**Kick-off: collaborative palletizer**

Our customers are packing companies that run their own lines and pay for their own repairs. Their people still lift cartons from a conveyor onto pallets all day. We will build them a collaborative palletizer: a robot arm with a suction gripper, and the control cabinet that goes with it.

**The work**
- Cartons up to 25 kg, from 400 × 300 to 600 × 400 mm and 150 to 400 mm tall. Some have leaky tape seams.
- They arrive in front, some on sloping rollers, tilted up to 10° in any direction.
- One 1,200 × 800 × 144 mm pallet stands on each side. Stacks reach 1,500 mm, pallet included.
- 8 cartons a minute.
- Some sites will fit their own tools, so the tool face follows ISO 9409-1.

**The site**
- Floor space at most 1,450 × 1,100 mm, cabinet included. Mass at most 400 kg.
- Most floors may not be drilled. It must stand safely without anchors, also in a power cut.
- 220 V single phase, 3 kW. Air at 0.5 to 0.7 MPa. Dusty halls: IP54.
- Stop button, screen and the control for freeing a person between 0.7 and 1.2 m above the floor.

**Safety**
- ISO 10218-1, safety functions to PL d. Scanners and light curtains belong to the site.
- A stop or power cut must not drop the carton. A trapped person can be freed without mains.

**Repairs**
- The customer's fitter changes a brake or a whole joint with hand tools, without spoiling other parts.

**Business**
- 200 a year, a middle-priced machine.
- We are a machine builder with a welding and machining shop. Our mill cannot take a long piece on end, and this volume pays for a few simple tools but no large hardened dies.

The designer's answer:

## Where the arm must reach

The pallet's near edge lies 520 mm from the machine's centreline, 25 mm clear of the front feet. The farthest 400 × 300 carton then has its middle 1.24 m from the base axis. The tool hangs 372 mm below the wrist axis and 172 mm beside the arm's plane, so the wrist works 1.22 m out.

With two 740 mm links (1,480 mm in all):

- Lowest carton: its top is at 294 mm, the wrist at 666 mm. With the shoulder at 1,330 mm the distance is 1,393 mm.
- Top of the stack: the wrist is at 1,872 mm, the distance 1,339 mm. The gripper could still work at 1,790 mm.

| Choice | Option | At the brief's limits | Result |
|---|---|---|---|
| Links | 2 × 640 | 1,280 mm, short of 1,393 | out |
| | 2 × 740 | 1,480 mm | chosen |
| | 2 × 840 | shoulder load rises to about 830 N m, almost all of its 841 peak | out |
| Height | lifting column | adds a carriage and moving cables for reach that isn't needed | out |
| | fixed, shoulder at 1,330 | reaches floor layer and top layer | chosen |
| Axes | four, gripper always level | cannot meet a carton tilted 10° any way | out |
| | six | can | chosen |
| Cabinet | beside the machine | loses some 70 kg of ballast | out |
| | on the base, behind the column | holds back about 166 N m (70 × 9.81 × 0.242) | chosen |

A shoulder at 1,000 mm would stop at 1,460 mm of stack; one at 1,630 mm would miss the bottom layer.

## Standing without anchors

The front feet stand 840 mm apart, the rear ones 370. The nearest tipping line passes 325 mm from the column's axis; without the flare it would be 185 mm. The safety controller limits the carried carton to 1.5 m/s and 2 m/s², and slows it further near full stretch. I estimate a tipping moment of 310 N m against 670 held back at 1 m reach, and 190 against 420 at full reach. Both are to be tested.

The column is a 300 × 200 × 10 hollow section. At 841 N m its top turns by 841,000 × 900 / (210,000 × 63.9 million) = 0.00006 rad, under 0.1 mm at the wrist.

## Six joints from three sizes

Each joint is a casting with a frameless motor, strain wave gear, crossed roller bearing, brake and drive board. Two joints share each size, which halves the patterns and nearly halves the customer's spares. "30 kg" below is carton plus tool.

| Axis | Needs, N m | Steady / peak, N m | Gear |
|---|---|---|---|
| Base | 30 × 2 × 1.48 = 89, plus the arm's inertia | 586 / 841 | size 40, 160:1 |
| Shoulder | 30 × 9.81 × 1.48 = 436; about 730 with the arm | 586 / 841 | size 40, 160:1 |
| Elbow | 30 × 9.81 × 0.74 = 218; about 370 in the worst pose | 270 / 459 | size 32, 120:1 |
| Forearm roll | 30 × 9.81 × 0.142 = 42; about 100 with acceleration and tilt | 270 / 459 | size 32, 120:1 |
| Wrist pitch | about 58: 2 m/s² and 10° tilt together | 64 / 113 | size 20, 120:1 |
| Flange | 1.1 kg m² × 10 rad/s² = 11 | 64 / 113 | size 20, 120:1 |

The base turns at 120°/s: 20 rpm × 160 = 3,200 rpm, within the motor's 3,300. The shoulder brake holds 6 × 160 = 960 N m. The base brake has only 2.5 N m, so about 270 N at full reach pushes the arm aside.

A second encoder ring reads the output through a tube in the hollow shaft. Comparing both rings, and the motor current, reveals contact.

The upper arm is a 130 mm fluted tube. At the flute roots, 841 N m gives a nominal 841,000 / 51,200 = 16 MPa. Even tripled at a screw hole, that is 49 of the roughly 70 MPa that 6063-T6 bears in fatigue, so stiffness sets its size. The elbow carries the forearm 196 mm back inward, so it folds in beside the upper arm, to within 20° of it.

## Holding a leaky carton

The foam has 27 cells of 861 mm². At 0.45 bar they hold 27 × 861 × 0.045 = 1,046 N; a carton at 2 m/s² asks 25 × 11.8 = 295 N. Each cell has a valve that shuts when its seal is lost. A tape seam under the middle row shuts nine, and the others still hold 18 × 861 × 0.045 = 697 N. How hard such a carton may be sped up, and how far off the middle its seam may run, before the foam peels have to be worked out, and whether the ejectors keep up with leaks too small to shut a valve is to be tested. Two ejectors sit inside the gripper.

## Made 200 times a year

| Pieces | Material | Process and what it asks |
|---|---|---|
| Base, column | S235 | sawn and laser-cut, welded; the column's end holes are made in a jig after welding, as it won't stand on the mill |
| Cabinet, door | DC01, 2 mm | laser, bending, tight seams |
| Housings | A356 | sand cast, then milled; a solid block for the largest would weigh 25 kg |
| Caps | PC-ABS | moulded, 1° draft |
| Output flanges | 7075-T6 | turned |
| Motor cases, bearing plates, collars | 6061-T6 | turned |
| Rotor shafts | 42CrMo4 | turned, ground |
| Output tubes | stainless 304 | precision tube, ends turned |
| Arm tubes, gripper body | 6063-T6 | extruded; one die for each section |
| Tool flange, post, adapter, end covers | 6061-T6 | turned or milled |
| Gripper pad | foam | laser-cut |

Gears, motors, brakes, encoders, bearings, valves and the cabinet's electrics are bought; the drive boards are our own.

## Cable and hose inside the arm

Harness and hose run through joint bores of 28, 22 and 15 mm. Loops round the motors take the twist of the four middle joints; the free length in the column takes the base's, and a coil in the tool hub the flange's. The hose has a rotary elbow under every cap, so no length is twisted. It is 8 mm as far as the forearm roll, then 6 mm.

## Built and repaired from the cap

A joint is built up from its cap end: module, housing, encoders, carrier, board, cap. With the empty gripper set down on a pallet, a new brake needs only hand tools, because the encoder rings slide off and the brake disc floats on a splined hub. Holes in the housing's web and its open side let a key reach six of the twelve output screws, and the joint is turned for the others, so it also lifts off whole. The axis is zeroed again afterwards.

The arm tubes' outer ends part by a ring of screws. The electrics come out on one plate through the service opening.

## Check against the brief

The model that follows doesn't have the capacitors and the vacuum pump asked for below yet, nor a way to hold the arm while a whole joint is changed, and can't be released without them.

| Target | Verdict |
|---|---|
| 25 kg at the farthest carton | not shown yet: lifting at 2 m/s², the shoulder needs up to (30 × 9.81 × 1.22 + 730 − 436) × 11.8 / 9.81 = 786 of its 841 N m peak, and the elbow in its worst pose 370 × 11.8 / 9.81 = 445 of its 459, which is thin on an estimated arm, so the arm has to be weighed. At full stretch the shoulder would need 730 × 11.8 / 9.81 = 878, so the controller must lift more slowly there. Beyond about 1.2 m the shoulder exceeds its steady rating for the seconds of placing, and the elbow does in its worst pose. Heating to be tested |
| Both pallets, 1,500 mm stack | met: 1,393 mm needed of 1,480 |
| 10° tilt | the arm can: six axes, about 58 of 64 N m at the wrist. The foam's grip would see 25 × 0.2 × 3.7 = 18.5 N m if a 400 mm tall carton sped up tilted, against about 21 estimated. That margin is too thin, so the controller levels the carton slowly before it speeds up, which leaves 25 × 0.2 × 2 = 10 N m and costs some time; to be tested |
| 8 a minute | about 6 s a carton estimated, before the levelling and the 50 A cap; to be tested. Slower with people near. Missed without the site's scanner: 250 mm/s gives 7.5 × 0.25 = 1.9 m a carton, less than the way to a pallet and back, so the buyer must be asked to fit one |
| Floor space | met: 1,287 × 990 mm over the feet |
| 400 kg | about 350 estimated; to be weighed |
| No anchors | normal work: estimated, to be tested. Power cut at top speed: missed, as the far feet can lift some millimetres. Each foot has an M12 anchor hole for sites that can't accept that. Capacitors on the motor rail must let the drives stop the arm as gently as in normal work before the brakes close; their size and their room in the cabinet have to be worked out, and the stop tested |
| 220 V, 3 kW | steady about 1.6 kW, met; a 60 A peak on the motor rail would draw about 3.3 kW for seconds, so the controller caps the rail at 50 A, which gives 3.3 − 10 × 0.048 = 2.8 kW, to be measured, and some slower starts |
| Air supply | ejectors need 0.35 MPa and take 200 l/min; the pressure loss on the way from a 0.5 MPa supply is to be tested |
| IP54 | gaskets and rated vents; to be tested |
| Controls at 0.7 to 1.2 m | met: screen at 1,005 mm, stop button at 928, release key at 850 |
| ISO 10218-1, PL d | stop and monitoring have two channels; to be tested. With no scanner plugged in, the tool is held to 250 mm/s |
| Carton held in a stop or power cut | missed once the site's air fails: suction valves open without power, but the ejectors hold only while that air lasts; how long is to be tested. The loaded arm sinks some 10 mm before the brakes bite. A vacuum pump on the buffer battery must take over when the air fails, until the carton is set down; the pump has to be sized for the leakiest seam, within the 30 kg and what the arm's thin leads can feed, and the battery so that it can still free a person |
| Freeing a person | key switch on a buffer battery, brakes opened in pulses; to be tested |
| ISO 9409-1 | met: 63 mm circle, four M6, recess, dowel and outside. The tool flange's outer 14 mm are turned down to 80 mm, because a tool that centres over the flange wouldn't fit the wrist's 92 |
| Repairs with hand tools | met for the brake. Without it a joint lets the arm fall, so the empty gripper is first set down on a pallet with the arm straight, and presses on it with (730 − 436 + 5 × 9.81 × 1.48) / 1.48 = 248 N. Missed so far for a whole joint: it must be turned with its cap off to reach every output screw, which is to be tried, and how the arm beyond it is held meanwhile has to be worked out |
| Middle price | not costed |

design.py (build123d, millimetres) builds the pieces and their assembly, and ends with product, the parts list, where each made piece names the folder of its shop programs. Its other words: bodies: what moves as one, the first standing still; joins: how the copies of a body hold; joints: a tree, each at 0 in the pose drawn; stops: copies that meet at the end of a range; couples: gears, screws, belts and cables; cables: drawn only; order: each copy with the way it comes from, and how far; show: about six seconds of the product at work; yearly: how many are made in a year; spec: the ratings, loads, sizes and flows of such a product; drives: what moves each axis; tools: tool points with their payload; tolerances: datums, sizes and fits that matter, by piece. Part 1 of 5:

FILE: design.py
"""WB-30 collaborative palletizer: a six-axis arm with a foam gripper on a column, a control cabinet and a flared base."""

import math
from dataclasses import dataclass
from functools import cache
from types import SimpleNamespace

from build123d import *


# ---------------------------------------------------------------- shop standards
PITCH = {2.5: 0.45, 3: 0.5, 4: 0.7, 5: 0.8, 6: 1, 8: 1.25, 10: 1.5, 12: 1.75, 16: 2, 20: 2.5}
CLEARANCE = {2.5: 2.7, 3: 3.4, 4: 4.5, 5: 5.5, 6: 6.6, 8: 9, 10: 11, 12: 13.5}
COUNTERBORE = {3: 6.5, 4: 8, 5: 9.5, 6: 11, 8: 14, 10: 18, 12: 20}
HEAD = {2.5: 4.5, 3: 5.5, 4: 7, 5: 8.5, 6: 10, 8: 13, 10: 16, 12: 18}  # ISO 4762
KEY = {2.5: 2, 3: 2.5, 4: 3, 5: 4, 6: 5, 8: 6, 10: 8, 12: 10}
SUNK_HEAD = 2.24  # ISO 10642, in thread diameters
POINT = 0.3  # height of a 118 degree drill point, in diameters
LEAD = 0.5  # lead-in chamfer
EDGE_BREAK = 0.3  # on the cut edges that a hand meets; where the mill cuts it, it isn't drawn
SLIP = 0.05  # play of a pilot, off the spigot
BOND = 0.1  # play of a bonded seat
TUBE_SKIM = 1  # turned off the diameter of a fluted tube where it enters its collar
PRESS = 0.05  # interference of a hub on the rotor shaft
UP, DOWN = (0, 0, 1), (0, 0, -1)

# ---------------------------------------------------------------- base
BASE_FRONT, BASE_REAR = -450, 745
FLARE_WIDTH, BASE_WIDTH = 900, 420
TUBE_W, TUBE_H, TUBE_R = 50, 100, 9
TUBE_WALL = 8
TUBE_CAP = 3
BASE_UNDER = 90
BASE_TOP = BASE_UNDER + TUBE_H
DECK_T, DECK_INSET = 5, 7
DECK_HOLE = 14  # for the column's bolts
DECK = BASE_TOP + DECK_T
FLARE = (FLARE_WIDTH - BASE_WIDTH) / 2  # the braces stand at 45 degrees
RAIL_FRONT = BASE_FRONT + TUBE_W
RAIL_Y = (BASE_WIDTH - TUBE_W) / 2
RAIL_LENGTH = BASE_REAR - TUBE_CAP - RAIL_FRONT
FRONT_LENGTH = FLARE_WIDTH - 2 * TUBE_CAP
CROSS_LENGTH = BASE_WIDTH - 2 * TUBE_W
PAD_FRONT, PAD_REAR, PAD_T = -160, 190, 25
CROSS_X = (PAD_FRONT - TUBE_W / 2, PAD_REAR + TUBE_W / 2, BASE_REAR - TUBE_W / 2)
FRONT_FOOT_Y, REAR_FOOT_X = 420, 712
FEET = [(x, side * y) for x, y in ((BASE_FRONT + TUBE_W / 2, FRONT_FOOT_Y), (REAR_FOOT_X, RAIL_Y)) for side in (-1, 1)]
FOOT_DISC, FOOT_T, FOOT_M, FOOT_HEX, FOOT_STEM = 150, 10, 20, 50, 125
FOOT_PAD_D, FOOT_PAD_T, FOOT_PAD_PROUD, ANCHOR_OUT = 140, 3, 1, 55
SLEEVE_D, SLEEVE_LENGTH = 30, 45
BLOCK_W, BLOCK_H, BLOCK_T, BLOCK_R, BLOCK_Y = 100, 70, 20, 8, 250
BLOCK_PITCH, BLOCK_HOLE_Z = 60, 45

# ---------------------------------------------------------------- column
COLUMN_X, COLUMN_Y, COLUMN_H, COLUMN_R = 200, 300, 900, 15  # EN 10210 hollow section
COLUMN_WALL, END_PLATE_T, END_PLATE_R, END_PLATE_STOCK = 10, 24, 12, 1
END_PLATE_GAP, END_PLATE_PROUD, WELD_BEVEL, NIB, NIB_Y = 1.5, 1, 8, 20, 100
MOUNT = DECK + COLUMN_H
COLUMN_BOLTS = [(x, y) for x in (-65, 65) for y in (-110, -37, 37, 110)]
PLATE_W, PLATE_T, PLATE_R, PLATE_BOLTS, PLATE_BORE = 180, 25, 2, 144, 80
FOOT_BOLT_CIRCLE, FOOT_BORE, FOOT_ROOF = 156, 132, 18
SERVICE_W, SERVICE_H, SERVICE_DEPTH, SERVICE_FLAT, SERVICE_PITCH = 36, 27, 24, 88, 26
SENSOR_AT, SENSOR_HOLE = (-108, 295), 12  # y, z: the socket for the conveyor's carton sensor
AIR_Y, AIR_Z, HARNESS_Z, SENSOR_WAY = 45, 446, 400, (-45, 350)
REGULATOR_X, REGULATOR_TOP, REGULATOR_NECK = -139, 476, 30
BRACKET_W, BRACKET_H, BRACKET_REACH, BRACKET_PITCH, BRACKET_HOLE_Z = 60, 32, 60, 34, 20

# ---------------------------------------------------------------- cabinet
SHEET, BEND_R = 2, 2
BEND_OUT = BEND_R + SHEET
CABINET_FRONT, CABINET_REAR, CABINET_W, CABINET_TOP = COLUMN_X / 2, 720, COLUMN_Y, 1072
SLOPE, SLOPE_X = 30, 440
SLOPE_LENGTH = (CABINET_REAR - SLOPE_X) / math.cos(math.radians(SLOPE))
SLOPE_END = CABINET_TOP - SLOPE_LENGTH * math.sin(math.radians(SLOPE))
WRAP_W = CABINET_W - 2 * SHEET
OPENING_X, OPENING_Z, OPENING_W, OPENING_H = 397, 574, 514, 660
DOOR_GAP, DOOR_DEPTH, DOOR_EAR, DOOR_SEAM = 3, 30.5, 1, 0.3
DOOR_W, DOOR_H = OPENING_W - 2 * DOOR_GAP, OPENING_H - 2 * DOOR_GAP
ANGLE, ANGLE_T, DOOR_SEAL = 40, 3, (20, 10)
PIVOT_IN, PIVOT_BACK, PIVOT_D, BUSH_D, BUSH_FLANGE = 7.5, 9, 5, 7, 2.5
STUD_BACK, STAY_IN, STUD_LENGTH = 15, 32, 10
DOOR_SWING = 2 * math.degrees(math.atan((PIVOT_IN + DOOR_GAP) / PIVOT_BACK))
LATCH_X, LATCH_W, LATCH_H, LATCH_STUDS, LATCH_SPINDLE = 205, 25, 96, 116, -25
HATCH_X, HATCH_Z, HATCH_W, HATCH_H, HATCH_LAP = 410, 558, 550, 640, 30
HATCH_GAP, HATCH_SEAL, HATCH_SCREW_OUT, STANDOFF_D = 4, (10, 6), 14, 7.1
BACKPLATE_W, BACKPLATE_H, BACKPLATE_T = 530, 638, 4
LEDGE, LEDGE_T, LEDGE_SCREW_XS, LEDGE_SCREW_IN = 20, 3, (-240, 0, 240), 9
SCREEN_W, SCREEN_H, SCREEN_AT, SCREEN_RIM = 235, 180, 135, 14
BUTTON_AT, STOP_Y, BUTTON_YS, PANEL_HOLE = 289, -99, (-33, 33, 99), 22
KEY_W, KEY_TO = 3.2, 12.9  # the notch in a 22 mm panel hole, IEC 60947-5-1
LAMP_X = 386
VENT, VENT_RIM, VENT_Z, FAN_AT = 124, 14, 320, (220, 985)
ISOLATOR_AT, ISOLATOR_PITCH, INLET_AT = (360, 985), 48, (80, 440)
FLOOR_BOLTS = [(x, y) for x in (170, 650) for y in (-90, 90)]
WALL_BOLTS = [(y, z) for z in (300, 980) for y in (-90, 90)]
RELEASE_AT, SAFETY_AT, SIGNALS_AT = (60, 850), (80, 540), (20, 540)  # y, z on the rear wall
GROMMET_HOLE, EARTH_AT, COLUMN_EARTH = 20, (-90, 640), (-90, 480)
EARTH_BAR, EARTH_STUDS, EARTH_WAYS, EARTH_PITCH, EARTH_HEAD = (120, 12, 8), 104, 6, 14, 5
LUG_D, LUG_T, LUG_REACH, LUG_BARREL, LOCK_WASHER_T = 11, 0.8, 16, 4.5, 0.7

# ---------------------------------------------------------------- joints
SPIGOT, WEB_PAD, RETAINER_T, RETAINER_PLAY, CASE_SPIGOT = 4, 2, 2, 0.1, 3
GASKET_T, GASKET_SET, CAP_GASKET_T, CAP_GAP = 1, 0.85, 3, 2  # free and squeezed
CAP_GASKET_BACK = 1  # behind the housing's skin, which leaves the cap's gate on a free face
SPRING_T, SPRING_GAP, SPRING_FREE = 0.5, 1.5, 3
MOTOR_LEAD_AT, BRAKE_LEAD_AT = 0, 90
WELL_D, WELL_FLOOR, CAP_DRAFT, CAP_SCREW_ANGLES = 6.5, 2.5, 1, (135, 65)
READER_OFF, BOARD_OFF, PCB = 12, 8, 1.6
CARRIER_T, CARRIER_R, GAP_PAD_T = 6, 3, 2
FACE_RING, FACE_GROOVE_W, FACE_GROOVE_H = 1.5, 2.5, 1.2
SLIDE, WAVES, WAVE_D, WAVE_GRIP, SET_SCREW, SET_SCREW_UP = 0.02, 12, 2, 0.1, 6, 3.5  # the fits of what comes off for a new brake
SPLINES, SPLINE_W, SPLINE_PLAY, TUBE_FLAT_H, TAB_W = 6, 4, 0.2, 1.2, 6
STEP_DRAFT = 1.5
CAST_STOCK, CAST_FILLET = 2, 3


class Size(SimpleNamespace):
    """One size of joint. z runs from its output face toward its cap; the barrel swells to +x and the branch leaves to -x."""

    __hash__, __eq__ = object.__hash__, object.__eq__

    def __init__(self, **sizes):
        super().__init__(**sizes)
        self.nose_bore = self.gear_d + 2 * self.wiper_gap
        self.hat_top = self.flange_t + self.hat_t
        self.ring_top = self.hat_top + self.ring_t
        self.spline_top = self.ring_top + self.spline_t
        self.front_z = self.spline_top + self.seal_w + 2
        self.front_top = self.front_z + self.front[2]
        self.plate_top = self.front_top - CASE_SPIGOT
        self.plate_d = self.spline_d + 5
        self.web_ring = self.plate_d + 3
        self.nose_top = self.ring_top + self.m + 2
        self.spigot_d = self.stator_d + 3
        self.web_z = self.plate_top + self.case_flange
        self.web_top = self.web_z + self.web_t
        self.stack_z = self.front_top + RETAINER_T + 2 + self.end_turns
        self.stack_top = self.stack_z + self.stack
        self.rear_z = self.stack_top + self.end_turns + 3
        self.rear_top = self.rear_z + self.rear[2]
        self.case_top = self.rear_top + 7
        self.brake_top = self.case_top + self.brake_t
        self.shaft_top = self.brake_top + 6
        self.track_top = self.brake_top + READER_OFF - 1.5
        self.reader_z = self.brake_top + READER_OFF
        self.board_z = self.reader_z + PCB + BOARD_OFF
        self.carrier_z = self.reader_z + 2
        self.carrier_top = self.carrier_z + CARRIER_T
        self.tube_z = self.flange_t - 4
        self.tube_seat = self.tube_d - 0.5
        self.tube_top = self.carrier_z + self.tip[2]
        self.tip_journal = self.tip[0] - SLIDE
        self.tube_shoulder = self.shaft_top + 1.5
        self.tube_flat = self.tip[0] / 2 + 0.05
        self.journal = self.front[0]
        self.hub_seat = self.journal - 2
        self.shaft_bore = self.tube_d + (2 if self.tube_d > 20 else 1)
        self.face_ring_d = self.hat_bore + 4 + FACE_RING
        self.well_z = self.top - self.well

    def rim_at(self, x):
        """Height of the housing's rim, which is level over the branch and falls toward the swell."""
        return self.rim - max(x - self.knee, 0) * math.tan(math.radians(self.slant))


# Gear sizes are those of hat-type sets 40, 32 and 20
SHOULDER = Size(
    name="Shoulder", radius=90, swell=45, axis=121, mouth=1, step=26, top=245, branch_d=178, branch=105,
    rim=216, knee=-35, slant=15, cap_edge=18, cap_screw_in=11,
    wall=6, end_t=19, cap_wall=3, well=8, pilot=80, collar_circle=104, collar_m=6, collar_n=12, collar_floor=10, dowel=6,
    gear=40, ratio=160, gear_d=170, output_circle=158, race_d=142, hat_bore=136, spline_d=135, web_circle=122, cup_d=102, m=6,
    flange_t=16, hat_t=4, ring_t=30, spline_t=19, wiper_gap=0.7, wiper_root=167, wiper_z=4, wiper_w=4, seal_d=62, seal_w=5, v_ring=(4, 6), tube_d=32, tube_press=0.08, cable_bore=28,
    front=(45, 68, 12), rear=(45, 58, 7), tip=(30, 37, 4), shaft_d=50, rotor_d=62, stator_d=94, stack=44, end_turns=6, lead=7,
    case_d=100, case_flange=10, web_t=14, brake_t=24, brake_circle=88, brake_m=4, post_circle=72, track=(46, 62), key_hole=8.5, key_angles=(45, 75),
)
ELBOW = Size(
    name="Elbow", radius=80, swell=45, axis=98, mouth=1, step=22, top=212, branch_d=158, branch=98,
    rim=187, knee=-20, slant=15, cap_edge=16, cap_screw_in=11,
    wall=6, end_t=17, cap_wall=3, well=8, pilot=76, collar_circle=104, collar_m=6, collar_n=12, collar_floor=10, dowel=6,
    gear=32, ratio=120, gear_d=142, output_circle=132, race_d=117, hat_bore=112, spline_d=110, web_circle=100, cup_d=82, m=5,
    flange_t=14, hat_t=4, ring_t=24, spline_t=16, wiper_gap=0.7, wiper_root=139.5, wiper_z=4, wiper_w=4, seal_d=52, seal_w=5, v_ring=(4, 6), tube_d=26, tube_press=0.07, cable_bore=22,
    front=(35, 55, 10), rear=(35, 47, 7), tip=(25, 32, 4), shaft_d=40, rotor_d=50, stator_d=76, stack=32, end_turns=5, lead=6,
    case_d=82, case_flange=9, web_t=12, brake_t=20, brake_circle=70, brake_m=4, post_circle=72, track=(42, 60), key_hole=7.5, key_angles=(45, 75),
)
WRIST = Size(
    name="Wrist", radius=49, swell=20, axis=76, mouth=20, step=20, top=183, branch_d=92, branch=66,
    rim=126, knee=-27, slant=18, cap_edge=10, cap_screw_in=8.5,
    wall=4, end_t=12, cap_wall=2.5, well=5, pilot=48, collar_circle=64, collar_m=4, collar_n=8, collar_floor=6, dowel=4,
    gear=20, ratio=120, gear_d=90, output_circle=84, race_d=73, hat_bore=70, spline_d=70, web_circle=62, cup_d=51, m=3,
    flange_t=26, hat_t=3, ring_t=16, spline_t=14, wiper_gap=0.5, wiper_root=88.5, wiper_z=21.5, wiper_w=3, seal_d=37, seal_w=4, v_ring=(3, 4.5), tube_d=18, tube_press=0.06, cable_bore=15,
    front=(25, 37, 7), rear=(25, 32, 4), tip=(17, 23, 4), shaft_d=28, rotor_d=33, stator_d=50, stack=22, end_turns=4, lead=4,
    case_d=55, case_flange=7, web_t=8, brake_t=15, brake_circle=46, brake_m=3, post_circle=46, track=(27, 38), key_hole=5.2, key_angles=(75, 105),
)

# Drive boards and their sockets: name, place, and size of socket with plug. A negative height hangs under the board.
# A harness is threaded through a joint's bore by its two branch plugs, one behind the other and before the hose: the XT60, 18 across its corners, passes the 22 bore;
# the XT30 and the JST PA signal plug, 12 across, pass the 15 bore
XT60 = SimpleNamespace(name="XT60, 30 A steady and 60 A for seconds", size=(8.2, 15.6, -24), pitch=7.2, pin=4.5)
XT30 = SimpleNamespace(name="XT30, 15 A steady and 30 A for seconds", size=(5.3, 10.3, -18), pitch=5, pin=2)
JST_PA = (10, 5.3, -9)
LARGE_BOARD = SimpleNamespace(radius=62, swell=0, hole=44, pin=3.2, pitch=5.5, plug=XT60, post_circle=SHOULDER.post_circle, sockets={
    "bore": ((0, -46), (22, 18, 21)), "branch": ((-55.5, 0), XT60.size), "signal": ((-21, 52), JST_PA), "motor": ((55.5, 0), (9, 24, -22)),
    "brake": ((20, 54), (8, 5, -9)), "encoder": ((0, 32), (14, 3, -BOARD_OFF))})
SMALL_BOARD = SimpleNamespace(radius=35, swell=WRIST.swell, hole=24, pin=1.7, pitch=3.5, plug=XT30, post_circle=WRIST.post_circle, sockets={
    "bore": ((-1, -26.5), (14, 12, 15)), "branch": ((-31.5, 0), XT30.size), "signal": ((0, 31.5), JST_PA), "motor": ((48, 0), (6, 16, -17)),
    "brake": ((24, 29), (8, 5, -8)), "encoder": ((-1, 20), (14, 3, -BOARD_OFF))})
SHOULDER.board, ELBOW.board, WRIST.board = LARGE_BOARD, LARGE_BOARD, SMALL_BOARD
# Carriers: a hub round the output tube's bearing, a plate under the power stage, and two arms that pass the motor's socket and stand on the heat posts
LARGE_CARRIER = SimpleNamespace(hub=24, neck=26, wide=46, half=44, end=98, notch=49, notch_half=15, post=(85, 30), post_d=25, m=6, sunk=0, pad_x=38, pad=(20, 48))
SMALL_CARRIER = SimpleNamespace(hub=15, neck=18, wide=34, half=30, end=50, notch=43, notch_half=10, post=(43, 23), post_d=12, m=4, sunk=4, pad_x=30, pad=(16, 34))
SHOULDER.carrier, ELBOW.carrier, WRIST.carrier = LARGE_CARRIER, LARGE_CARRIER, SMALL_CARRIER
TOOL_BOARD = SimpleNamespace(radius=23, hole=12, screw_circle=37, sockets={"bus": ((10.5, 0), (5, 9, 7)), "gripper": ((-10, 0), (5, 9, -6))})

# ---------------------------------------------------------------- links
SHOULDER_HEIGHT, UPPER_ARM, FOREARM = 235, 740, 740
UPPER_TUBE = SimpleNamespace(d=130, bore=118, flutes=24, ports=0, length=UPPER_ARM - SHOULDER.branch - ELBOW.branch - SHOULDER.collar_floor - ELBOW.collar_floor)
ROOT_FLOOR, ROOT_RIM, ROOT_TIP, ROOT_LENGTH = 12, 6, 93, 54
ROOT_THROAT, ROOT_PORT_CIRCLE, ROOT_PORT_BOSS, ROOT_M, ROOT_SCREW = 48, 63, 10, 5, 25
FORE_TUBE = SimpleNamespace(d=85, bore=75, flutes=16, ports=4, length=FOREARM - ELBOW.axis - WRIST.branch - ROOT_FLOOR - WRIST.collar_floor)
FLUTE_W, FLUTE_DEPTH = 10, 1.5
# Collars: a rim as wide as the branch, a cone, and a band with radial screws. Each tube is bonded at its inner end only; its outer end is a close fit
# that comes apart by its ring of screws and lays the collars' own screws open
SHOULDER_COLLAR = SimpleNamespace(size=SHOULDER, tube=UPPER_TUBE, d=180, rim=20, cone=48, band_d=140, length=72, screw_z=57, screws=4, m=4, screw=10, play=BOND)
ELBOW_COLLAR = SimpleNamespace(size=ELBOW, tube=UPPER_TUBE, d=158, rim=8, cone=21, band_d=140, length=42, screw_z=33, screws=12, m=5, screw=12, play=SLIP)
WRIST_COLLAR = SimpleNamespace(size=WRIST, tube=FORE_TUBE, d=92, rim=4, cone=8, band_d=95, length=36, screw_z=24, screws=8, m=4, screw=10, play=SLIP)

# ---------------------------------------------------------------- tool
TOOL_FLANGE_T, TOOL_POCKET, TOOL_THROAT = 26, 12, 28
FLANGE_SCREW_SUNK, INSULATOR_T = 7, 0.5
ISO_CIRCLE, ISO_PILOT, ISO_D, ISO_DOWEL = 63, 40, 80, 6  # ISO 9409-1-63-4-M6
POST_LENGTH, POST_D, POST_BORE, POST_HEAD, POST_FOOT_D, POST_FOOT = 184, 40, 25, 13, 88, 9
ADAPTER_W, ADAPTER_T, ADAPTER_R, ADAPTER_PITCH = 120, 18, 3, 90
BODY_W, BODY_H, BODY_LENGTH, BODY_WALL = 130, 48, 280, 3.5
SLOT_X, SLOT_MOUTH, SLOT_W, SLOT_LIP, SLOT_DEPTH = 38, 8.4, 16.4, 3, 11  # for M8 slot nuts
SIDE_GROOVE, SIDE_GROOVE_DEPTH = 8, 4
SIDE_LINE_Z, SIDE_LINE_R = 14, 0.8
PORT_X, PORT_Z, PORT_BOSS = 58, 17, 11
COVER_W, COVER_T, COVER_CORNER = 136, 14, 3
CORNER_AT, CORNER_R, CORNER_DEPTH = (52, 11), 7.5, 5.5
PANEL_RECESS, PANEL_RECESS_DEPTH = (60, 22), 1
FOAM_T = 20
# 27 cells of 861 mm2 hold 1050 N at 0.45 bar, and 930 N at 0.4 bar, below which the vacuum switch stops the arm. There the foam's outer wall stays pressed up to
# 21 N m across the gripper; a 25 kg carton 400 tall asks 10 N m at the 2 m/s2 that it is carried with. A cell that loses its seal is shut by its own valve.
CELL, CELL_R, CELL_WALL, CELL_COUNT, VACUUM = (25, 35), 4, 5, (9, 3), 0.45
CELL_VALVE_M, CELL_VALVE_STUD, CELL_VALVE_HEAD = 5, 8, 3
# The main air hose runs as far as J4, the thin one on through forearm and wrist. For each, its bore and the sizes of its push-in swivel
MAIN_HOSE, HOSE = 8, 6
SWIVELS = {MAIN_HOSE: SimpleNamespace(bore=5.5, d=14, h=28, arm=20, socket=16), HOSE: SimpleNamespace(bore=4, d=11, h=24, arm=17, socket=14)}
SHOULDER.hose, ELBOW.hose, WRIST.hose = MAIN_HOSE, MAIN_HOSE, HOSE
VALVE_W, VALVE_LENGTH, VALVE_H, VALVE_PITCH = 44, 70, 32, 50
PORT_M, PORT_STUD, FITTING_X, FITTING_H, PLUG_X, PLUG_H, PLUG_NOSE = 10, 7, 6, 17, -7, 38, 6.5
EJECTOR_D, EJECTOR_NOSE, NOSE_RING_Z = 20, 16, 5
EJECTOR_LENGTH = (BODY_LENGTH - VALVE_LENGTH) / 2 + GASKET_SET

# ---------------------------------------------------------------- where the joints stand
SHOULDER_Z = MOUNT + SHOULDER_HEIGHT
ELBOW_Z = SHOULDER_Z + UPPER_ARM
UPPER_Y = -SHOULDER.branch - SHOULDER.axis
FORE_Y = UPPER_Y + ELBOW.axis + ELBOW.branch
TOOL_Y = FORE_Y - WRIST.axis - WRIST.branch
FOOT_H = SHOULDER_HEIGHT - SHOULDER.axis - PLATE_T


def frame(origin, x_dir, z_dir):
    return Plane(origin, x_dir=x_dir, z_dir=z_dir).location


J1 = frame((0, 0, SHOULDER_Z - SHOULDER.axis), (0, 1, 0), UP)
J2 = frame((0, -SHOULDER.branch, SHOULDER_Z), DOWN, (0, -1, 0))
J3 = frame((0, UPPER_Y + ELBOW.axis, ELBOW_Z), UP, (0, -1, 0))
J4 = frame((-ELBOW.axis, FORE_Y, ELBOW_Z), (0, 1, 0), (1, 0, 0))
J5 = frame((-FOREARM, FORE_Y - WRIST.axis, ELBOW_Z), (-1, 0, 0), (0, 1, 0))
J6 = frame((-FOREARM, TOOL_Y, ELBOW_Z - WRIST.axis), (0, -1, 0), UP)


def branch_face(s):
    """The end of a housing's branch, z outward."""
    return frame((-s.branch, 0, s.axis), UP, (-1, 0, 0))


SHOULDER.frames, ELBOW.frames, WRIST.frames = (J1, J2), (J3, J4), (J5, J6)
# The faces that the output flanges are screwed to, and those that carry the collars
SHOULDER.hosts = (J1, J1 * branch_face(SHOULDER))
ELBOW.hosts = (J4 * branch_face(ELBOW), J4)
WRIST.hosts = (J6 * branch_face(WRIST), J6)
SHOULDER_COLLAR.place, ELBOW_COLLAR.place, WRIST_COLLAR.place = J2 * branch_face(SHOULDER), J3 * branch_face(ELBOW), J5 * branch_face(WRIST)
POST = J6 * Pos(0, 0, -TOOL_FLANGE_T)
ADAPTER = POST * Pos(0, 0, -POST_LENGTH)
GRIPPER = ADAPTER * Pos(0, 0, -ADAPTER_T - BODY_H / 2)
NEAR_SIDE = frame((0, -CABINET_W / 2, 0), (1, 0, 0), (0, -1, 0))
DOOR = NEAR_SIDE * Pos(OPENING_X, OPENING_Z, 0)
HATCH = frame((HATCH_X, CABINET_W / 2 + HATCH_GAP + SHEET, HATCH_Z), (1, 0, 0), (0, -1, 0))
LEDGE_HEEL = 2 * SHEET + HATCH_GAP + LEDGE
LEDGES = [HATCH * Rot(0, 0, a) * Pos(0, -HATCH_H / 2 - LEDGE_T, LEDGE_HEEL) * Rot(-90, 0, 0) for a in (0, 180)]
BACKPLATE = HATCH * Pos(0, (BACKPLATE_H - HATCH_H) / 2, LEDGE_HEEL - LEDGE_T)


# ================================================================ features that many pieces share
def circle(d, count, first=0, z=0):
    """Points of a bolt circle."""
    turns = [math.radians(first + 360 * k / count) for k in range(count)]
    return [(d / 2 * math.cos(t), d / 2 * math.sin(t), z) for t in turns]


def corners(w, h, z=0, x=0, y=0):
    return [(x + a * w / 2, y + b * h / 2, z) for a in (-1, 1) for b in (-1, 1)]


def placed(place, points):
    return [tuple((place * Pos(*p)).position) for p in points]


def heading(place, way):
    return tuple((place * Pos(*way)).position - place.position)


def screw_length(grip, m):
    """The next stock length that engages one and a half diameters."""
    return 5 * math.ceil((grip + 1.5 * m) / 5)


@dataclass
class Holes:
    """Like holes: drilled, tapped or reamed to d and depth, from their mouths along way."""

    name: str
    mouths: list
    way: tuple
    d: float
    depth: float
    kind: str = "drill"
    blind: bool = False
    counterbore: tuple = None
    countersink: float = 0

    @property
    def drill_d(self):
        return round({"drill": self.d, "tap": self.d - PITCH.get(self.d, 0), "ream": self.d - 0.2}[self.kind] + 0.001, 1)

    @property
    def drill_depth(self):
        return self.depth + {"drill": 0, "tap": 2 * PITCH.get(self.d, 0), "ream": 1}[self.kind] * self.blind

    def moved(self, place):
        return Holes(**{**vars(self), "mouths": placed(place, self.mouths), "way": heading(place, self.way)})

    def profile(self):
        r, core = self.d / 2, self.drill_d / 2
        if self.counterbore:
            mouth = [(self.counterbore[0] / 2, 0), (self.counterbore[0] / 2, self.counterbore[1]), (r, self.counterbore[1])]
        else:
            mouth = [(self.countersink / 2, 0), (r, self.countersink / 2 - r)] if self.countersink else [(r, 0)]
        floor = [(core, self.depth), (core, self.drill_depth)] * (self.blind and self.kind != "drill")
        return [(0, 0), *mouth, (r, self.depth), *floor, (0, self.drill_depth + POINT * self.drill_d * self.blind)]


def drill(patterns):
    """Cuts these holes in the part that is being built."""
    for holes in patterns:
        tool = Solid.revolve(Face(Wire.make_polygon([(r, 0, z) for r, z in holes.profile()])), 360, Axis.Z)
        add([Plane(mouth, z_dir=holes.way) * tool for mouth in holes.mouths], mode=Mode.SUBTRACT)


def dowel_hole(mouths, way, d, depth, blind=True):
    return Holes("dowel hole", mouths, way, d, depth, "ream", blind, countersink=d + 0.6)


@dataclass
class Section:
    """A turned piece: outside and inside as (diameter, z) or (diameter, z, chamfer), z rising; grooves as (root diameter, z, width)."""

    outside: list
    inside: list
    grooves: tuple = ()

    def sides(self):
        """Both contours as (radius, z), with their chamfers."""
        loop = [*self.outside, *self.inside[::-1]]
        spots = [Vector(p[0] / 2, p[1]) for p in loop]
        runs = [[p + (q - p).normalized() * given[2] for q in (spots[k - 1], spots[(k + 1) % len(loop)])] if given[2:] else [p]
                for k, (p, given) in enumerate(zip(spots, loop))]
        flat = lambda some: [(round(v.X, 4), round(v.Y, 4)) for run in some for v in run]
        return flat(runs[:len(self.outside)]), flat(runs[len(self.outside):])[::-1]


def turn(section, mode=Mode.ADD):
    """Revolves the section about z into the part that is being built."""
    outside, inside = section.sides()
    with BuildSketch(Plane.XZ) as half:
        Polygon(*outside, *inside[::-1], align=None)
        for root, z, width in section.grooves:
            with Locations((root / 2, z)):
                Rectangle(root, width, align=Align.MIN, mode=Mode.SUBTRACT)
    revolve(half.sketch, Axis.Z, mode=mode)


def ring(outer, inner, z0, z1, mode=Mode.ADD):
    turn(Section([(outer, z0), (outer, z1)], [(inner, z0), (inner, z1)]), mode)


def rod(d, start, end, mode=Mode.ADD):
    way = Vector(end) - Vector(start)
    add(Solid.make_cylinder(d / 2, way.length, Plane(start, z_dir=way)), mode=mode)


def block(w, h, z0, z1, x=0, y=0, r=0, mode=Mode.ADD):
    with BuildSketch(Plane.XY.offset(z0)) as plan:
        with Locations((x, y)):
            RectangleRounded(w, h, r) if r else Rectangle(w, h)
    extrude(plan.sketch, z1 - z0, mode=mode)


def hexagon(across_flats, z0, z1, mode=Mode.ADD):
    with BuildSketch(Plane.XY.offset(z0)) as plan:
        RegularPolygon(across_flats / 2, 6, major_radius=False)
    extrude(plan.sketch, z1 - z0, mode=mode)


def obround(radius, swell, z=0):
    with BuildSketch(Plane.XY.offset(z)) as plan:
        with Locations((swell / 2, 0)):
            SlotCenterToCenter(swell, 2 * radius) if swell else Circle(radius)
    return plan.sketch


# ================================================================ joints: made pieces
def above_rim(s, lift=0):
    """All that lies over the housing's rim, or lift over it."""
    far, knee = 3 * s.radius, s.knee + lift * math.tan(math.radians(s.slant / 2))
    with BuildPart() as space:
        with BuildSketch(Plane.XZ):
            Polygon((-far, s.rim + lift), (knee, s.rim + lift), (knee + far, s.rim_at(s.knee + far) + lift), (knee + far, 2 * s.top), (-far, 2 * s.top), align=None)
        extrude(amount=far, both=True)
    return space.part


def cap_screws(s):
    """For the two screws over the branch and the two over the swell: (x, y), the way to the wall, and the length of their spacers."""
    r, rows = s.radius - s.cap_screw_in, []
    for centre, angle in zip((0, s.swell), CAP_SCREW_ANGLES):
        x, y = centre + r * math.cos(math.radians(angle)), r * math.sin(math.radians(angle))
        length = 5 * math.ceil((s.well_z - WELL_FLOOR - s.rim_at(x + 5) + 0.5) / 5)
        rows += [((x, side * y), side * angle, length) for side in (1, -1)]
    return rows


def host_holes(s):
    """What an output flange is screwed and dowelled to; the face lies at z = 0."""
    return [Holes("output screws", circle(s.output_circle, 12, 15), DOWN, s.m, 2 * s.m, "tap", True),
            dowel_hole(circle(s.collar_circle, 1), DOWN, s.dowel - 0.02, s.dowel + 1)]


def collar_screws(s, z=0):
    return circle(s.collar_circle, s.collar_n, 180 / s.collar_n, z)


def gear_screws(s, z):
    """The gear's sixteen evenly spaced holes: twelve hold the housing, and every fourth holds the module together."""
    holes = circle(s.web_circle, 16, 0, z)
    return [p for k, p in enumerate(holes) if k % 4], holes[::4]


def heat_posts(s, z):
    x, y = s.carrier.post
    return [(x, -y, z), (x, y, z)]


def housing_holes(s):
    """From the cap end, and from the branch end."""
    pad = s.web_top + WEB_PAD
    top = [Holes("web screws", gear_screws(s, pad)[0], DOWN, CLEARANCE[s.m], pad - s.web_z, counterbore=(HEAD[s.m] + 0.5, WEB_PAD)),
           Holes("heat posts", heat_posts(s, pad), DOWN, s.carrier.m, s.web_t, "tap", counterbore=(s.carrier.post_d + 0.5, WEB_PAD))]
    for ((x, y), _, length) in cap_screws(s)[::2]:
        sunk = s.rim + 1 - (s.well_z - WELL_FLOOR - length)
        top.append(Holes("cap spacers", [(x, y, s.rim + 1), (x, -y, s.rim + 1)], DOWN, 3, sunk + 7, "tap", True, (7, sunk)))
    end = [*host_holes(s), Holes("collar screws", collar_screws(s), DOWN, s.collar_m, 2 * s.collar_m, "tap", True)]
    return top, [holes.moved(branch_face(s)) for holes in end]


def lead_notches(s):
    """In the edge of the web's bore: the motor's and the brake's leads pass here as the housing is lowered"""
    return [Holes("lead notches", [circle(s.case_d + 5, 1, angle, s.web_z)[0] for angle in (MOTOR_LEAD_AT, BRAKE_LEAD_AT)], UP, s.lead + 3, s.web_t + WEB_PAD)]


def key_holes(s):
    """With the web's open side they let a straight key reach six output screws; the joint is turned on for the others, and then lifts off whole"""
    mouths = [circle(s.output_circle, 1, side * angle, s.web_z + WEB_PAD - CAST_FILLET / 2)[0] for angle in s.key_angles for side in (-1, 1)]
    return [Holes("key holes", mouths, UP, s.key_hole, s.web_t - WEB_PAD + CAST_FILLET)]


@cache
def housing_skin(s, stock=0):
    """The outside of the casting, with stock on its three ends."""
    with BuildPart() as under_swell:
        with BuildSketch(Plane.YZ):
            half, rise = s.radius + 1, (s.radius + 1) * math.tan(math.radians(STEP_DRAFT))
            Polygon((-half, -10), (half, -10), (half, s.step + rise - 1), (0, s.step - 1), (-half, s.step + rise - 1), align=None)
        extrude(amount=2 * s.radius)
        ring(2 * s.radius, 0, -10, s.axis, Mode.SUBTRACT)
    with BuildPart() as skin:
        extrude(obround(s.radius, s.swell, s.mouth - stock), s.top)
        add(Solid.make_cylinder(s.branch_d / 2, s.branch + stock, Plane((0, 0, s.axis), x_dir=DOWN, z_dir=(-1, 0, 0))))
        fillet(skin.edges().filter_by(GeomType.BSPLINE), s.wall - 1)
        add(above_rim(s, stock), mode=Mode.SUBTRACT)
        if s.step > s.mouth:
            add(under_swell.part, mode=Mode.SUBTRACT)
        for side in (-1, 1):  # zero notches at both turning seams
            for at, turned, r in (((0, s.mouth + 6), 0, s.radius), ((6 - s.branch, s.axis), 90, s.branch_d / 2)):
                with BuildSketch(Plane.XZ.offset(side * (r - 0.8))):
                    with Locations(at):
                        SlotOverall(9, 3, rotation=90 - turned)
                extrude(amount=side * 2, mode=Mode.SUBTRACT)
    return skin.part


@cache
def housing_room(s, stock=0):
    """The inside of the casting, open at the nose, the cap and the branch."""
    inner, past = s.radius - s.wall, 40 * bool(stock) + 1
    floor = s.step + s.wall + 1
    with BuildPart() as chambers:  # below and above the web
        extrude(obround(inner, s.swell, s.web_z + WEB_PAD), -s.top)
        extrude(obround(inner, s.swell, s.web_top), s.top)
        fillet(chambers.edges().filter_by(Plane.XY), CAST_FILLET)
    with BuildPart() as web:
        block(3 * s.radius, 3 * s.radius, s.web_z + WEB_PAD - CAST_FILLET, s.web_top + CAST_FILLET, x=s.radius)
        add(chambers.part, mode=Mode.SUBTRACT)
        ring(s.web_ring, 0, s.web_z - stock, s.web_top + WEB_PAD)
        for x, y, z in heat_posts(s, s.web_top):
            rod(s.carrier.post_d + 5, (x, y, z - 1), (x, y, z + WEB_PAD))
    with BuildPart() as branch:
        rod(s.branch_d - 2 * s.wall, (0, 0, s.axis), (s.end_t - s.branch, 0, s.axis))
        fillet(branch.faces().sort_by(Axis.X)[0].edges(), CAST_FILLET)
    with BuildPart() as room:
        extrude(obround(s.nose_bore / 2 - CAST_STOCK, s.swell, floor), s.nose_top - floor)
        fillet(room.faces().sort_by(Axis.Z)[0].edges(), CAST_FILLET)
        extrude(obround(inner, s.swell, s.nose_top - 1), s.rim + past - s.nose_top)
        add(branch.part)
        add(web.part, mode=Mode.SUBTRACT)
        for (x, y), angle, length in cap_screws(s):
            with BuildSketch(Plane.XY.offset(s.well_z - WELL_FLOOR - length - 13)):
                with Locations((x, y)):
                    Circle(5.5)
                    Rectangle(s.cap_screw_in, 11, rotation=angle, align=(Align.MIN, Align.CENTER))
            extrude(amount=s.top, mode=Mode.SUBTRACT)
        ring(s.case_d - 2 * stock, 0, s.web_z - 5, s.web_top + 5)
        ring(s.nose_bore - 2 * stock, 0, s.mouth - past, s.nose_top)
        rod(s.pilot - 2 * stock, (s.end_t + 1 - s.branch, 0, s.axis), (-s.branch - past, 0, s.axis))
    return room.part


def make_housing(s):
    with BuildPart() as housing:
        add(housing_skin(s))
        add(housing_room(s), mode=Mode.SUBTRACT)
        for place, d in ((Pos(0, 0, s.mouth), s.nose_bore), (Pos(0, 0, s.web_z), s.case_d), (branch_face(s) * Rot(180, 0, 0), s.pilot)):
            with Locations(place):
                Cone(d / 2 + LEAD, d / 2, LEAD, align=(Align.CENTER, Align.CENTER, Align.MIN), mode=Mode.SUBTRACT)
        for patterns in (*housing_holes(s), lead_notches(s), key_holes(s)):
            drill(patterns)
    return housing.part


@cache
def cap_dome(s, inset=0):
    """The cap's outside, or its inside at an inset of one wall, running on below the rim."""
    low = s.rim_at(s.radius + s.swell) - 5
    flare = ((s.rim + low) / 2 - low) * math.tan(math.radians(CAP_DRAFT))
    with BuildPart() as dome:
        extrude(obround(s.radius + flare - inset, s.swell, low), s.top - inset - low, taper=CAP_DRAFT)
        fillet(dome.edges().group_by(Axis.Z)[-1], s.cap_edge - inset)
    return dome.part


def cap_bosses(s):
    with BuildPart() as bosses:
        with Locations([(x, y, s.well_z - WELL_FLOOR) for (x, y), _, _ in cap_screws(s)]):
            Cone(WELL_D / 2 + 2, WELL_D / 2 + 2.3, s.well + WELL_FLOOR, align=(Align.CENTER, Align.CENTER, Align.MIN))
    return bosses.part


def cap_wells(s):
    with BuildPart() as wells:
        with Locations([(x, y, s.well_z) for (x, y), _, _ in cap_screws(s)]):
            Cone(WELL_D / 2, WELL_D / 2 + 0.2, s.well + 1, align=(Align.CENTER, Align.CENTER, Align.MIN))
            Cylinder(CLEARANCE[3] / 2, WELL_FLOOR, align=(Align.CENTER, Align.CENTER, Align.MAX))
    return wells.part


def make_cap(s):
    with BuildPart() as hollow:
        add(cap_dome(s, s.cap_wall))
        add(cap_bosses(s), mode=Mode.SUBTRACT)
    with BuildPart() as cap:
        add(cap_dome(s))
        add(hollow.part, mode=Mode.SUBTRACT)
        add(cap_wells(s), mode=Mode.SUBTRACT)
        add(above_rim(s, CAP_GAP), mode=Mode.INTERSECT)
    return cap.part


def gasket_radii(s):
    return s.radius - CAP_GASKET_BACK, s.radius - s.wall


def make_cap_gasket(s):
    outer, inner = gasket_radii(s)
    with BuildPart() as wall:
        extrude(obround(outer, s.swell), s.top)
        extrude(obround(inner, s.swell), s.top, mode=Mode.SUBTRACT)
        add(above_rim(s), mode=Mode.INTERSECT)
    level, slanted = wall.faces().filter_by(lambda face: face.normal_at().Z < -0.5).sort_by(Axis.X)
    with BuildPart() as gasket:
        extrude(level, -CAP_GASKET_T)
        revolve(gasket.faces().sort_by(Axis.X)[-2:], Axis((s.knee, 0, s.rim), (0, 1, 0)), s.slant)
        extrude(slanted, -CAP_GASKET_T)
    return gasket.part


def output_flange_section(s):
    pilot, hat, hub, top = s.pilot - SLIP, s.hat_bore - SLIP, s.tube_d + 8, s.flange_t + 10
    skirt = [(s.branch_d, 0, LEAD), (s.branch_d, s.mouth - 1, LEAD), (s.gear_d, s.mouth - 1)] if s.mouth > 1 else [(s.gear_d, 0, LEAD)]
    return Section(
        [(pilot, -SPIGOT, LEAD), (pilot, 0), *skirt, (s.gear_d, s.flange_t, LEAD), (hat, s.flange_t), (hat, s.flange_t + 2, LEAD), (hub, s.flange_t + 2), (hub, top, LEAD)],
        [(s.pilot - 10, -SPIGOT, LEAD), (s.pilot - 10, s.tube_z - 4), (s.cable_bore, s.tube_z - 4, 2), (s.cable_bore, s.tube_z), (s.tube_seat, s.tube_z), (s.tube_seat, top, LEAD)],
        [(s.wiper_root, s.wiper_z, s.wiper_w)])


def output_flange_holes(s, hub=False):
    """From the face that it drives, and from the gear's side. The last joint's flange, the tool hub, is tapped from both sides, so that the tool flange comes off by itself."""
    dowel = dowel_hole(circle(s.collar_circle, 1), UP, s.dowel + 0.03, s.dowel + 1)
    if hub:
        return ([Holes("flange screws", collar_screws(s), UP, s.collar_m, 2 * s.collar_m, "tap", True), dowel],
                [Holes("output screws", circle(s.output_circle, 12, 15, s.flange_t), DOWN, s.m, 2.5 * s.m, "tap", True)])
    return [Holes("output screws", circle(s.output_circle, 12, 15), UP, s.m + 0.2 * (1 + (s.m > 3)), s.flange_t), dowel], []


def make_output_flange(s, hub=False):
    with BuildPart() as flange:
        turn(output_flange_section(s))
        ring(s.face_ring_d + FACE_GROOVE_W, s.face_ring_d - FACE_GROOVE_W, s.flange_t - FACE_GROOVE_H, s.flange_t, Mode.SUBTRACT)
        for patterns in output_flange_holes(s, hub):
            drill(patterns)
    return flange.part


def output_tube_section(s):
    """Pressed into the output flange; at the tip, the encoder ring stands on a shoulder with a flat, and the carrier's bearing slides on above it."""
    seat, journal, hub_top, ring_z = s.tube_seat + s.tube_press, s.tip_journal, s.flange_t + 11, s.tube_shoulder
    return Section([(seat, s.tube_z, 0.3), (seat, hub_top), (s.tube_d, hub_top), (s.tube_d, ring_z), (journal, ring_z), (journal, s.tube_top, 0.3)],
                   [(s.cable_bore, s.tube_z, 0.3), (s.cable_bore, s.tube_top, 0.3)])


def make_output_tube(s):
    """Carries the output's angle back to its encoder ring, and shields the cables from the rotor"""
    with BuildPart() as tube:
        turn(output_tube_section(s))
        block(2, s.tube_d, s.tube_shoulder - TUBE_FLAT_H, s.tube_shoulder, x=s.tube_flat + 1, mode=Mode.SUBTRACT)
    return tube.part


def bearing_plate_section(s):
    lip, seat, spigot, spline = s.spline_top - 3, s.front[1], s.spigot_d - SLIP, s.spline_d + SLIP
    return Section(
        [(s.plate_d, lip, LEAD), (s.plate_d, s.plate_top, LEAD), (spigot, s.plate_top), (spigot, s.front_top, LEAD)],
        [(spline, lip, LEAD), (spline, s.spline_top), (s.seal_d, s.spline_top, LEAD), (s.seal_d, s.front_z - 1.5), (s.seal_d - 4, s.front_z - 1.5),
         (s.seal_d - 4, s.front_z), (seat, s.front_z), (seat, s.front_top, LEAD)])


def bearing_plate_holes(s):
    return [Holes("gear screws", sum(gear_screws(s, s.plate_top), []), DOWN, CLEARANCE[s.m], s.plate_top - s.spline_top)]


def make_bearing_plate(s):
    with BuildPart() as plate:
        turn(bearing_plate_section(s))
        drill(bearing_plate_holes(s))
    return plate.part


def retainer_diameters(s):
    return s.spigot_d - 0.3, s.front[1] - 3.5


def make_retaining_plate(s):
    """Trapped under the motor case, it holds the front bearing's outer ring"""
    with BuildPart() as plate:
        ring(*retainer_diameters(s), s.front_top, s.front_top + RETAINER_T)
    return plate.part


def motor_case_section(s):
    pilot, body, stator, rear = s.case_d - SLIP, s.case_d - 1, s.stator_d + BOND, s.rear[1] + 0.02
    trap, roof, spring = s.front_top + RETAINER_T + RETAINER_PLAY, s.rear_z - 1, s.rear_top + SPRING_GAP
    return Section(
        [(s.plate_d, s.plate_top, LEAD), (s.plate_d, s.web_z, LEAD), (pilot, s.web_z), (pilot, s.web_top + 2), (body, s.web_top + 4), (body, s.case_top, LEAD)],
        [(s.spigot_d, s.plate_top, LEAD), (s.spigot_d, trap), (stator, trap, 0.3), (stator, s.stack_top), (s.stator_d - 3, s.stack_top), (s.stator_d - 3, roof),
         (rear, roof, LEAD), (rear, spring), (s.rear[1] - 4, spring), (s.rear[1] - 4, s.case_top - 2), (s.rear[1], s.case_top - 2), (s.rear[1], s.case_top, LEAD)])


def motor_lead_z(s):
    return s.stack_top + s.end_turns / 2 + 0.5

def motor_case_holes(s):
    """From the brake's end, and the way out for the motor's leads."""
    web, own = gear_screws(s, s.web_z)
    return ([Holes("web screws", web, DOWN, CLEARANCE[s.m], s.case_flange),
             Holes("case screws", own, DOWN, CLEARANCE[s.m], s.case_flange, counterbore=(HEAD[s.m] + 0.5, s.m + 0.5)),
             Holes("brake screws", circle(s.brake_circle, 3, 0, s.case_top), DOWN, s.brake_m, 2 * s.brake_m + 1, "tap", True)],
            [Holes("motor lead", [(s.case_d / 2, 0, motor_lead_z(s))], (-1, 0, 0), s.lead + 1, 6).moved(Rot(0, 0, MOTOR_LEAD_AT))])


def make_motor_case(s):
    with BuildPart() as case:
        turn(motor_case_section(s))
        for patterns in motor_case_holes(s):
            drill(patterns)
    return case.part


def rotor_shaft_section(s):
    hub, journal, body, collar = s.hub_seat + PRESS, s.journal + 0.01, s.shaft_d - BOND, s.shaft_d + 3
    return Section(
        [(hub, s.ring_top + 2, LEAD), (hub, s.front_z), (journal, s.front_z, 0.3), (journal, s.front_top), (s.shaft_d, s.front_top), (s.shaft_d, s.stack_z - 3),
         (collar, s.stack_z - 3, 0.3), (collar, s.stack_z, 0.3), (body, s.stack_z), (body, s.rear_z, LEAD), (journal, s.rear_z), (journal, s.case_top + 1, 0.3),
         (hub, s.case_top + 1), (hub, s.shaft_top, LEAD)],
        [(s.shaft_bore, s.ring_top + 2), (s.shaft_bore, s.shaft_top)])


def make_rotor_shaft(s):
    with BuildPart() as shaft:
        turn(rotor_shaft_section(s))
    return shaft.part


def carrier_outline(s):
    c = s.carrier
    half = [(0, c.hub), (c.neck, c.hub), (c.wide, c.half), (c.end, c.half), (c.end, c.notch_half), (c.notch, c.notch_half)]
    with BuildSketch() as outline:
        Polygon(*[(x, -y) for x, y in half], *half[::-1], align=None)
        fillet(outline.vertices().filter_by(lambda v: v.X > 1), CARRIER_R)
        Circle(c.hub)
        Circle(s.cable_bore / 2, mode=Mode.SUBTRACT)
    return outline.sketch


def carrier_seat(s):
    """The bearing's seat and the relief over its inner ring, as (diameter, top). The lip above them keeps the cables off the turning tube."""
    return (s.tip[1] + 0.02, s.tube_top + 0.2), (s.tip[1] - 2, s.tube_top + 0.7)


def carrier_holes(s):
    c = s.carrier
    return [Holes("post screws", heat_posts(s, s.carrier_top), DOWN, CLEARANCE[c.m], CARRIER_T, counterbore=c.sunk and (COUNTERBORE[c.m], c.sunk))]


def make_carrier(s):
    """Steadies the output tube beside the encoder, and takes the power stage's heat to the housing: 3 K/W on the large joints"""
    with BuildPart() as carrier:
        extrude(Plane.XY.offset(s.carrier_z) * carrier_outline(s), CARRIER_T)
        for d, top in carrier_seat(s):
            ring(d, 0, s.carrier_z, top, Mode.SUBTRACT)
        for place, d in ((Pos(0, 0, s.carrier_z), carrier_seat(s)[0][0]), (Pos(0, 0, s.carrier_top) * Rot(180, 0, 0), s.cable_bore)):
            with Locations(place):
                Cone(d / 2 + LEAD, d / 2, LEAD, align=(Align.CENTER, Align.CENTER, Align.MIN), mode=Mode.SUBTRACT)
        drill(carrier_holes(s))
    return carrier.part


def heat_post_section(s):
    d, bore, length = s.carrier.post_d, CLEARANCE[s.carrier.m], s.carrier_z - s.web_top
    return Section([(d, 0, LEAD), (d, length, LEAD)], [(bore, 0), (bore, length)])


def make_heat_post(s):
    with BuildPart() as post:
        turn(heat_post_section(s))
    return post.part


def board_posts(board, z=0):
    return circle(board.post_circle, 3, 60, z)


def socket_pins(board, name, places, across=0):
    """Pins at these places along a socket, on the board's underside."""
    (x, y), (w, h, _) = board.sockets[name]
    return [(x + along, y + across, 0) if w > h else (x + across, y + along, 0) for along in places]


def power_pins(board, name):
    places = {"motor": [k * (board.pitch + 1.5) for k in (-1, 0, 1)], "bore": [-board.pitch - 1, -1], "branch": [k * board.plug.pitch / 2 for k in (-1, 1)]}
    return socket_pins(board, name, places[name])


def make_drive_board(board):
    with BuildPart() as pcb:
        extrude(obround(board.radius, board.swell), PCB)
        ring(board.hole, 0, 0, PCB, Mode.SUBTRACT)
        drill([Holes("posts", board_posts(board), UP, 3.2, PCB)])
        drill([Holes("power pins", power_pins(board, name), UP, board.plug.pin if name == "branch" else board.pin, PCB) for name in ("bore", "branch", "motor")])
    return pcb.part


def tool_board_screws(z=0):
    return circle(TOOL_BOARD.screw_circle, 4, 45, z)


def make_tool_board():
    with BuildPart() as pcb:
        ring(2 * TOOL_BOARD.radius, TOOL_BOARD.hole, 0, PCB)
        drill([Holes("screws", tool_board_screws(), UP, CLEARANCE[2.5], PCB)])
    return pcb.part


def insulator_outline():
    with BuildSketch() as outline:
        Circle(TOOL_BOARD.radius)
        Circle(TOOL_THROAT / 2, mode=Mode.SUBTRACT)
        with Locations(tool_board_screws()):
            Circle(CLEARANCE[2.5] / 2, mode=Mode.SUBTRACT)
    return outline.sketch


def make_board_insulator():
    """Keeps the tool board's lower tracks off the flange"""
    with BuildPart() as film:
        extrude(insulator_outline(), INSULATOR_T)
    return film.part


# ================================================================ links
def mount_dowels(z):
    return circle(FOOT_BOLT_CIRCLE, 2, 90, z)


def foot_bolts(z):
    return circle(FOOT_BOLT_CIRCLE, 8, 22.5, z)


def foot_section():
    d = 2 * SHOULDER.radius
    return Section([(d, -FOOT_H, LEAD), (d, 0, LEAD)], [(FOOT_BORE, -FOOT_H, 1), (FOOT_BORE, -FOOT_ROOF), (SHOULDER.pilot, -FOOT_ROOF, 1), (SHOULDER.pilot, 0, LEAD)])


SERVICE_TOP = SERVICE_H + 2 - FOOT_H
SERVICE = frame((0, -SERVICE_FLAT, SERVICE_H / 2 + 1 - FOOT_H), (1, 0, 0), (0, -1, 0))


def foot_holes():
    """From above, from below, and in the flat for the service socket."""
    socket = [Holes("service lead", [(0, 0, 0)], DOWN, 12, SERVICE_FLAT - FOOT_BORE / 2 + 1),
              Holes("socket screws", [(-SERVICE_PITCH / 2, 0, 0), (SERVICE_PITCH / 2, 0, 0)], DOWN, 3, 7, "tap", True)]
    below = [Holes("foot bolts", foot_bolts(-FOOT_H), UP, 10, 20, "tap", True), dowel_hole(circle(FOOT_BOLT_CIRCLE, 2, 0, -FOOT_H), UP, 8.03, 12)]
    return host_holes(SHOULDER), below, [holes.moved(SERVICE) for holes in socket]


def make_arm_foot():
    with BuildPart() as foot:
        turn(foot_section())
        block(2 * SERVICE_W, 10, -FOOT_H, SERVICE_TOP, y=-SERVICE_FLAT - 5, mode=Mode.SUBTRACT)
        for patterns in foot_holes():
            drill(patterns)
    return foot.part


def mounting_plate_holes():
    """From above, and from below."""
    return ([Holes("mount bolts", corners(PLATE_BOLTS, PLATE_BOLTS, PLATE_T), DOWN, CLEARANCE[12], PLATE_T, counterbore=(COUNTERBORE[12], 12.5)),
             dowel_hole(mount_dowels(PLATE_T), DOWN, 7.98, PLATE_T, False)],
            [Holes("foot bolts", foot_bolts(0), UP, CLEARANCE[10], PLATE_T, counterbore=(17, 11))])


def square_outline(w, r):
    with BuildSketch() as outline:
        RectangleRounded(w, w, r)
    return outline.sketch


def make_mounting_plate():
    with BuildPart() as plate:
        extrude(square_outline(PLATE_W, PLATE_R), PLATE_T)
        ring(PLATE_BORE, 0, 0, PLATE_T, Mode.SUBTRACT)
        for patterns in mounting_plate_holes():
            drill(patterns)
    return plate.part


def collar_section(c):
    s, socket = c.size, c.tube.d - TUBE_SKIM
    return Section(
        [(s.pilot - SLIP, -SPIGOT, LEAD), (s.pilot - SLIP, 0), (c.d, 0, LEAD), (c.d, c.rim), (c.band_d, c.cone), (c.band_d, c.length, 1)],
        [(s.pilot - 10, -SPIGOT, 1), (s.pilot - 10, s.collar_floor, 1), (socket, s.collar_floor), (socket, c.length, 1)])


def band_screws(c):
    """Places of the countersunk screws in the collar's band, each on a crest of the tube; z outward."""
    return [Rot(0, 0, 360 * k / c.screws - 360 / c.tube.flutes) * frame((c.band_d / 2, 0, c.screw_z), UP, (1, 0, 0)) for k in range(c.screws)]


def collar_holes(c):
    """Along the axis, and round the band."""
    s, wall = c.size, (c.band_d - c.tube.d + TUBE_SKIM) / 2
    band = Holes("band screws", [(0, 0, 0)], DOWN, CLEARANCE[c.m], wall + 1, countersink=SUNK_HEAD * c.m + 0.2)
    return ([Holes("collar screws", collar_screws(s), UP, CLEARANCE[s.collar_m], s.collar_floor), dowel_hole(circle(s.collar_circle, 1), UP, s.dowel + 0.03, s.collar_floor, False)],
            [band.moved(place) for place in band_screws(c)])


def make_collar(c):
    with BuildPart() as collar:
        turn(collar_section(c))
        for patterns in collar_holes(c):
            drill(patterns)
    return collar.part


ROOT_RECESS = SPIGOT + 1


def root_collar_section():
    d, socket = 2 * ELBOW.radius, FORE_TUBE.d - TUBE_SKIM
    return Section([(ROOT_TIP, -ROOT_LENGTH), (d, -ROOT_RIM), (d, 0, LEAD)],
                   [(socket, -ROOT_LENGTH, 1), (socket, -ROOT_FLOOR), (ROOT_THROAT, -ROOT_FLOOR, LEAD), (ROOT_THROAT, -ROOT_RECESS, LEAD), (ELBOW.pilot, -ROOT_RECESS), (ELBOW.pilot, 0, LEAD)])


def root_screws(z=0):
    """They draw the forearm's end against the root collar's floor, and clock it"""
    return circle(ROOT_PORT_CIRCLE, FORE_TUBE.ports, 45, z)


def root_collar_holes():
    return [*host_holes(ELBOW), Holes("root screws", root_screws(-ROOT_RECESS), DOWN, CLEARANCE[ROOT_M], ROOT_FLOOR - ROOT_RECESS, countersink=SUNK_HEAD * ROOT_M + 0.2)]


def make_root_collar():
    with BuildPart() as collar:
        turn(root_collar_section())
        drill(root_collar_holes())
    return collar.part


def fluted_section(tube):
    flute_r = (FLUTE_W ** 2 / 4 + FLUTE_DEPTH ** 2) / (2 * FLUTE_DEPTH)
    with BuildSketch() as section:
        Circle(tube.d / 2)
        with PolarLocations(tube.d / 2 - FLUTE_DEPTH + flute_r, tube.flutes, 180 / tube.flutes):
            Circle(flute_r, mode=Mode.SUBTRACT)
        Circle(tube.bore / 2, mode=Mode.SUBTRACT)
        if tube.ports:  # screw ports along the inside
            with PolarLocations(ROOT_PORT_CIRCLE / 2, tube.ports, 45):
                Circle(ROOT_PORT_BOSS / 2)
                Rectangle((tube.bore - ROOT_PORT_CIRCLE) / 2 + 1, ROOT_PORT_BOSS, align=(Align.MIN, Align.CENTER))
                Circle((ROOT_M - PITCH[ROOT_M]) / 2, mode=Mode.SUBTRACT)
    return section.sketch


UPPER_TUBE.place, UPPER_TUBE.collars = SHOULDER_COLLAR.place * Pos(0, 0, SHOULDER.collar_floor), (SHOULDER_COLLAR, ELBOW_COLLAR)
FORE_TUBE.place, FORE_TUBE.collars = WRIST_COLLAR.place * Pos(0, 0, WRIST.collar_floor), (WRIST_COLLAR,)
# Depth and play of the socket at each end
UPPER_TUBE.ends, FORE_TUBE.ends = ([(c.length - c.size.collar_floor, c.play) for c in tube.collars] for tube in (UPPER_TUBE, FORE_TUBE))
FORE_TUBE.ends.append((ROOT_LENGTH - ROOT_FLOOR, BOND))


def tube_spigots(tube):
    """The turned contour of each end as (diameter, z), from the end inward."""
    spigots = []
    for (depth, play), end, way in zip(tube.ends, (0, tube.length), (1, -1)):
        d, step = tube.d - TUBE_SKIM - play, end + way * (depth + 0.2)
        spigots.append([(d - 2 * LEAD, end), (d, end + way * LEAD), (d, step), (tube.d + 1, step)])
    return spigots


def tube_holes(tube):
    wall = (tube.d - TUBE_SKIM - tube.bore) / 2
    band = [Holes("band screws", [(0, 0, (tube.d - TUBE_SKIM - c.band_d) / 2)], DOWN, c.m, wall + 0.5, "tap").moved(tube.place.inverse() * c.place * place)
            for c in tube.collars for place in band_screws(c)]
    return band + [Holes("root screws", root_screws(tube.length), DOWN, ROOT_M, ROOT_SCREW - 4, "tap")] * bool(tube.ports)


def make_fluted_tube(tube):
    with BuildPart() as link:
        extrude(fluted_section(tube), tube.length)
        for spigot in tube_spigots(tube):
            turn(Section([(tube.d + 1, spigot[0][1])], spigot), Mode.SUBTRACT)
        drill(tube_holes(tube))
    return link.part


# ================================================================ tool
def iso_screws(z):
    return circle(ISO_CIRCLE, 4, 45, z)


def post_screws(z):
    return circle(ISO_CIRCLE, 4, 0, z)
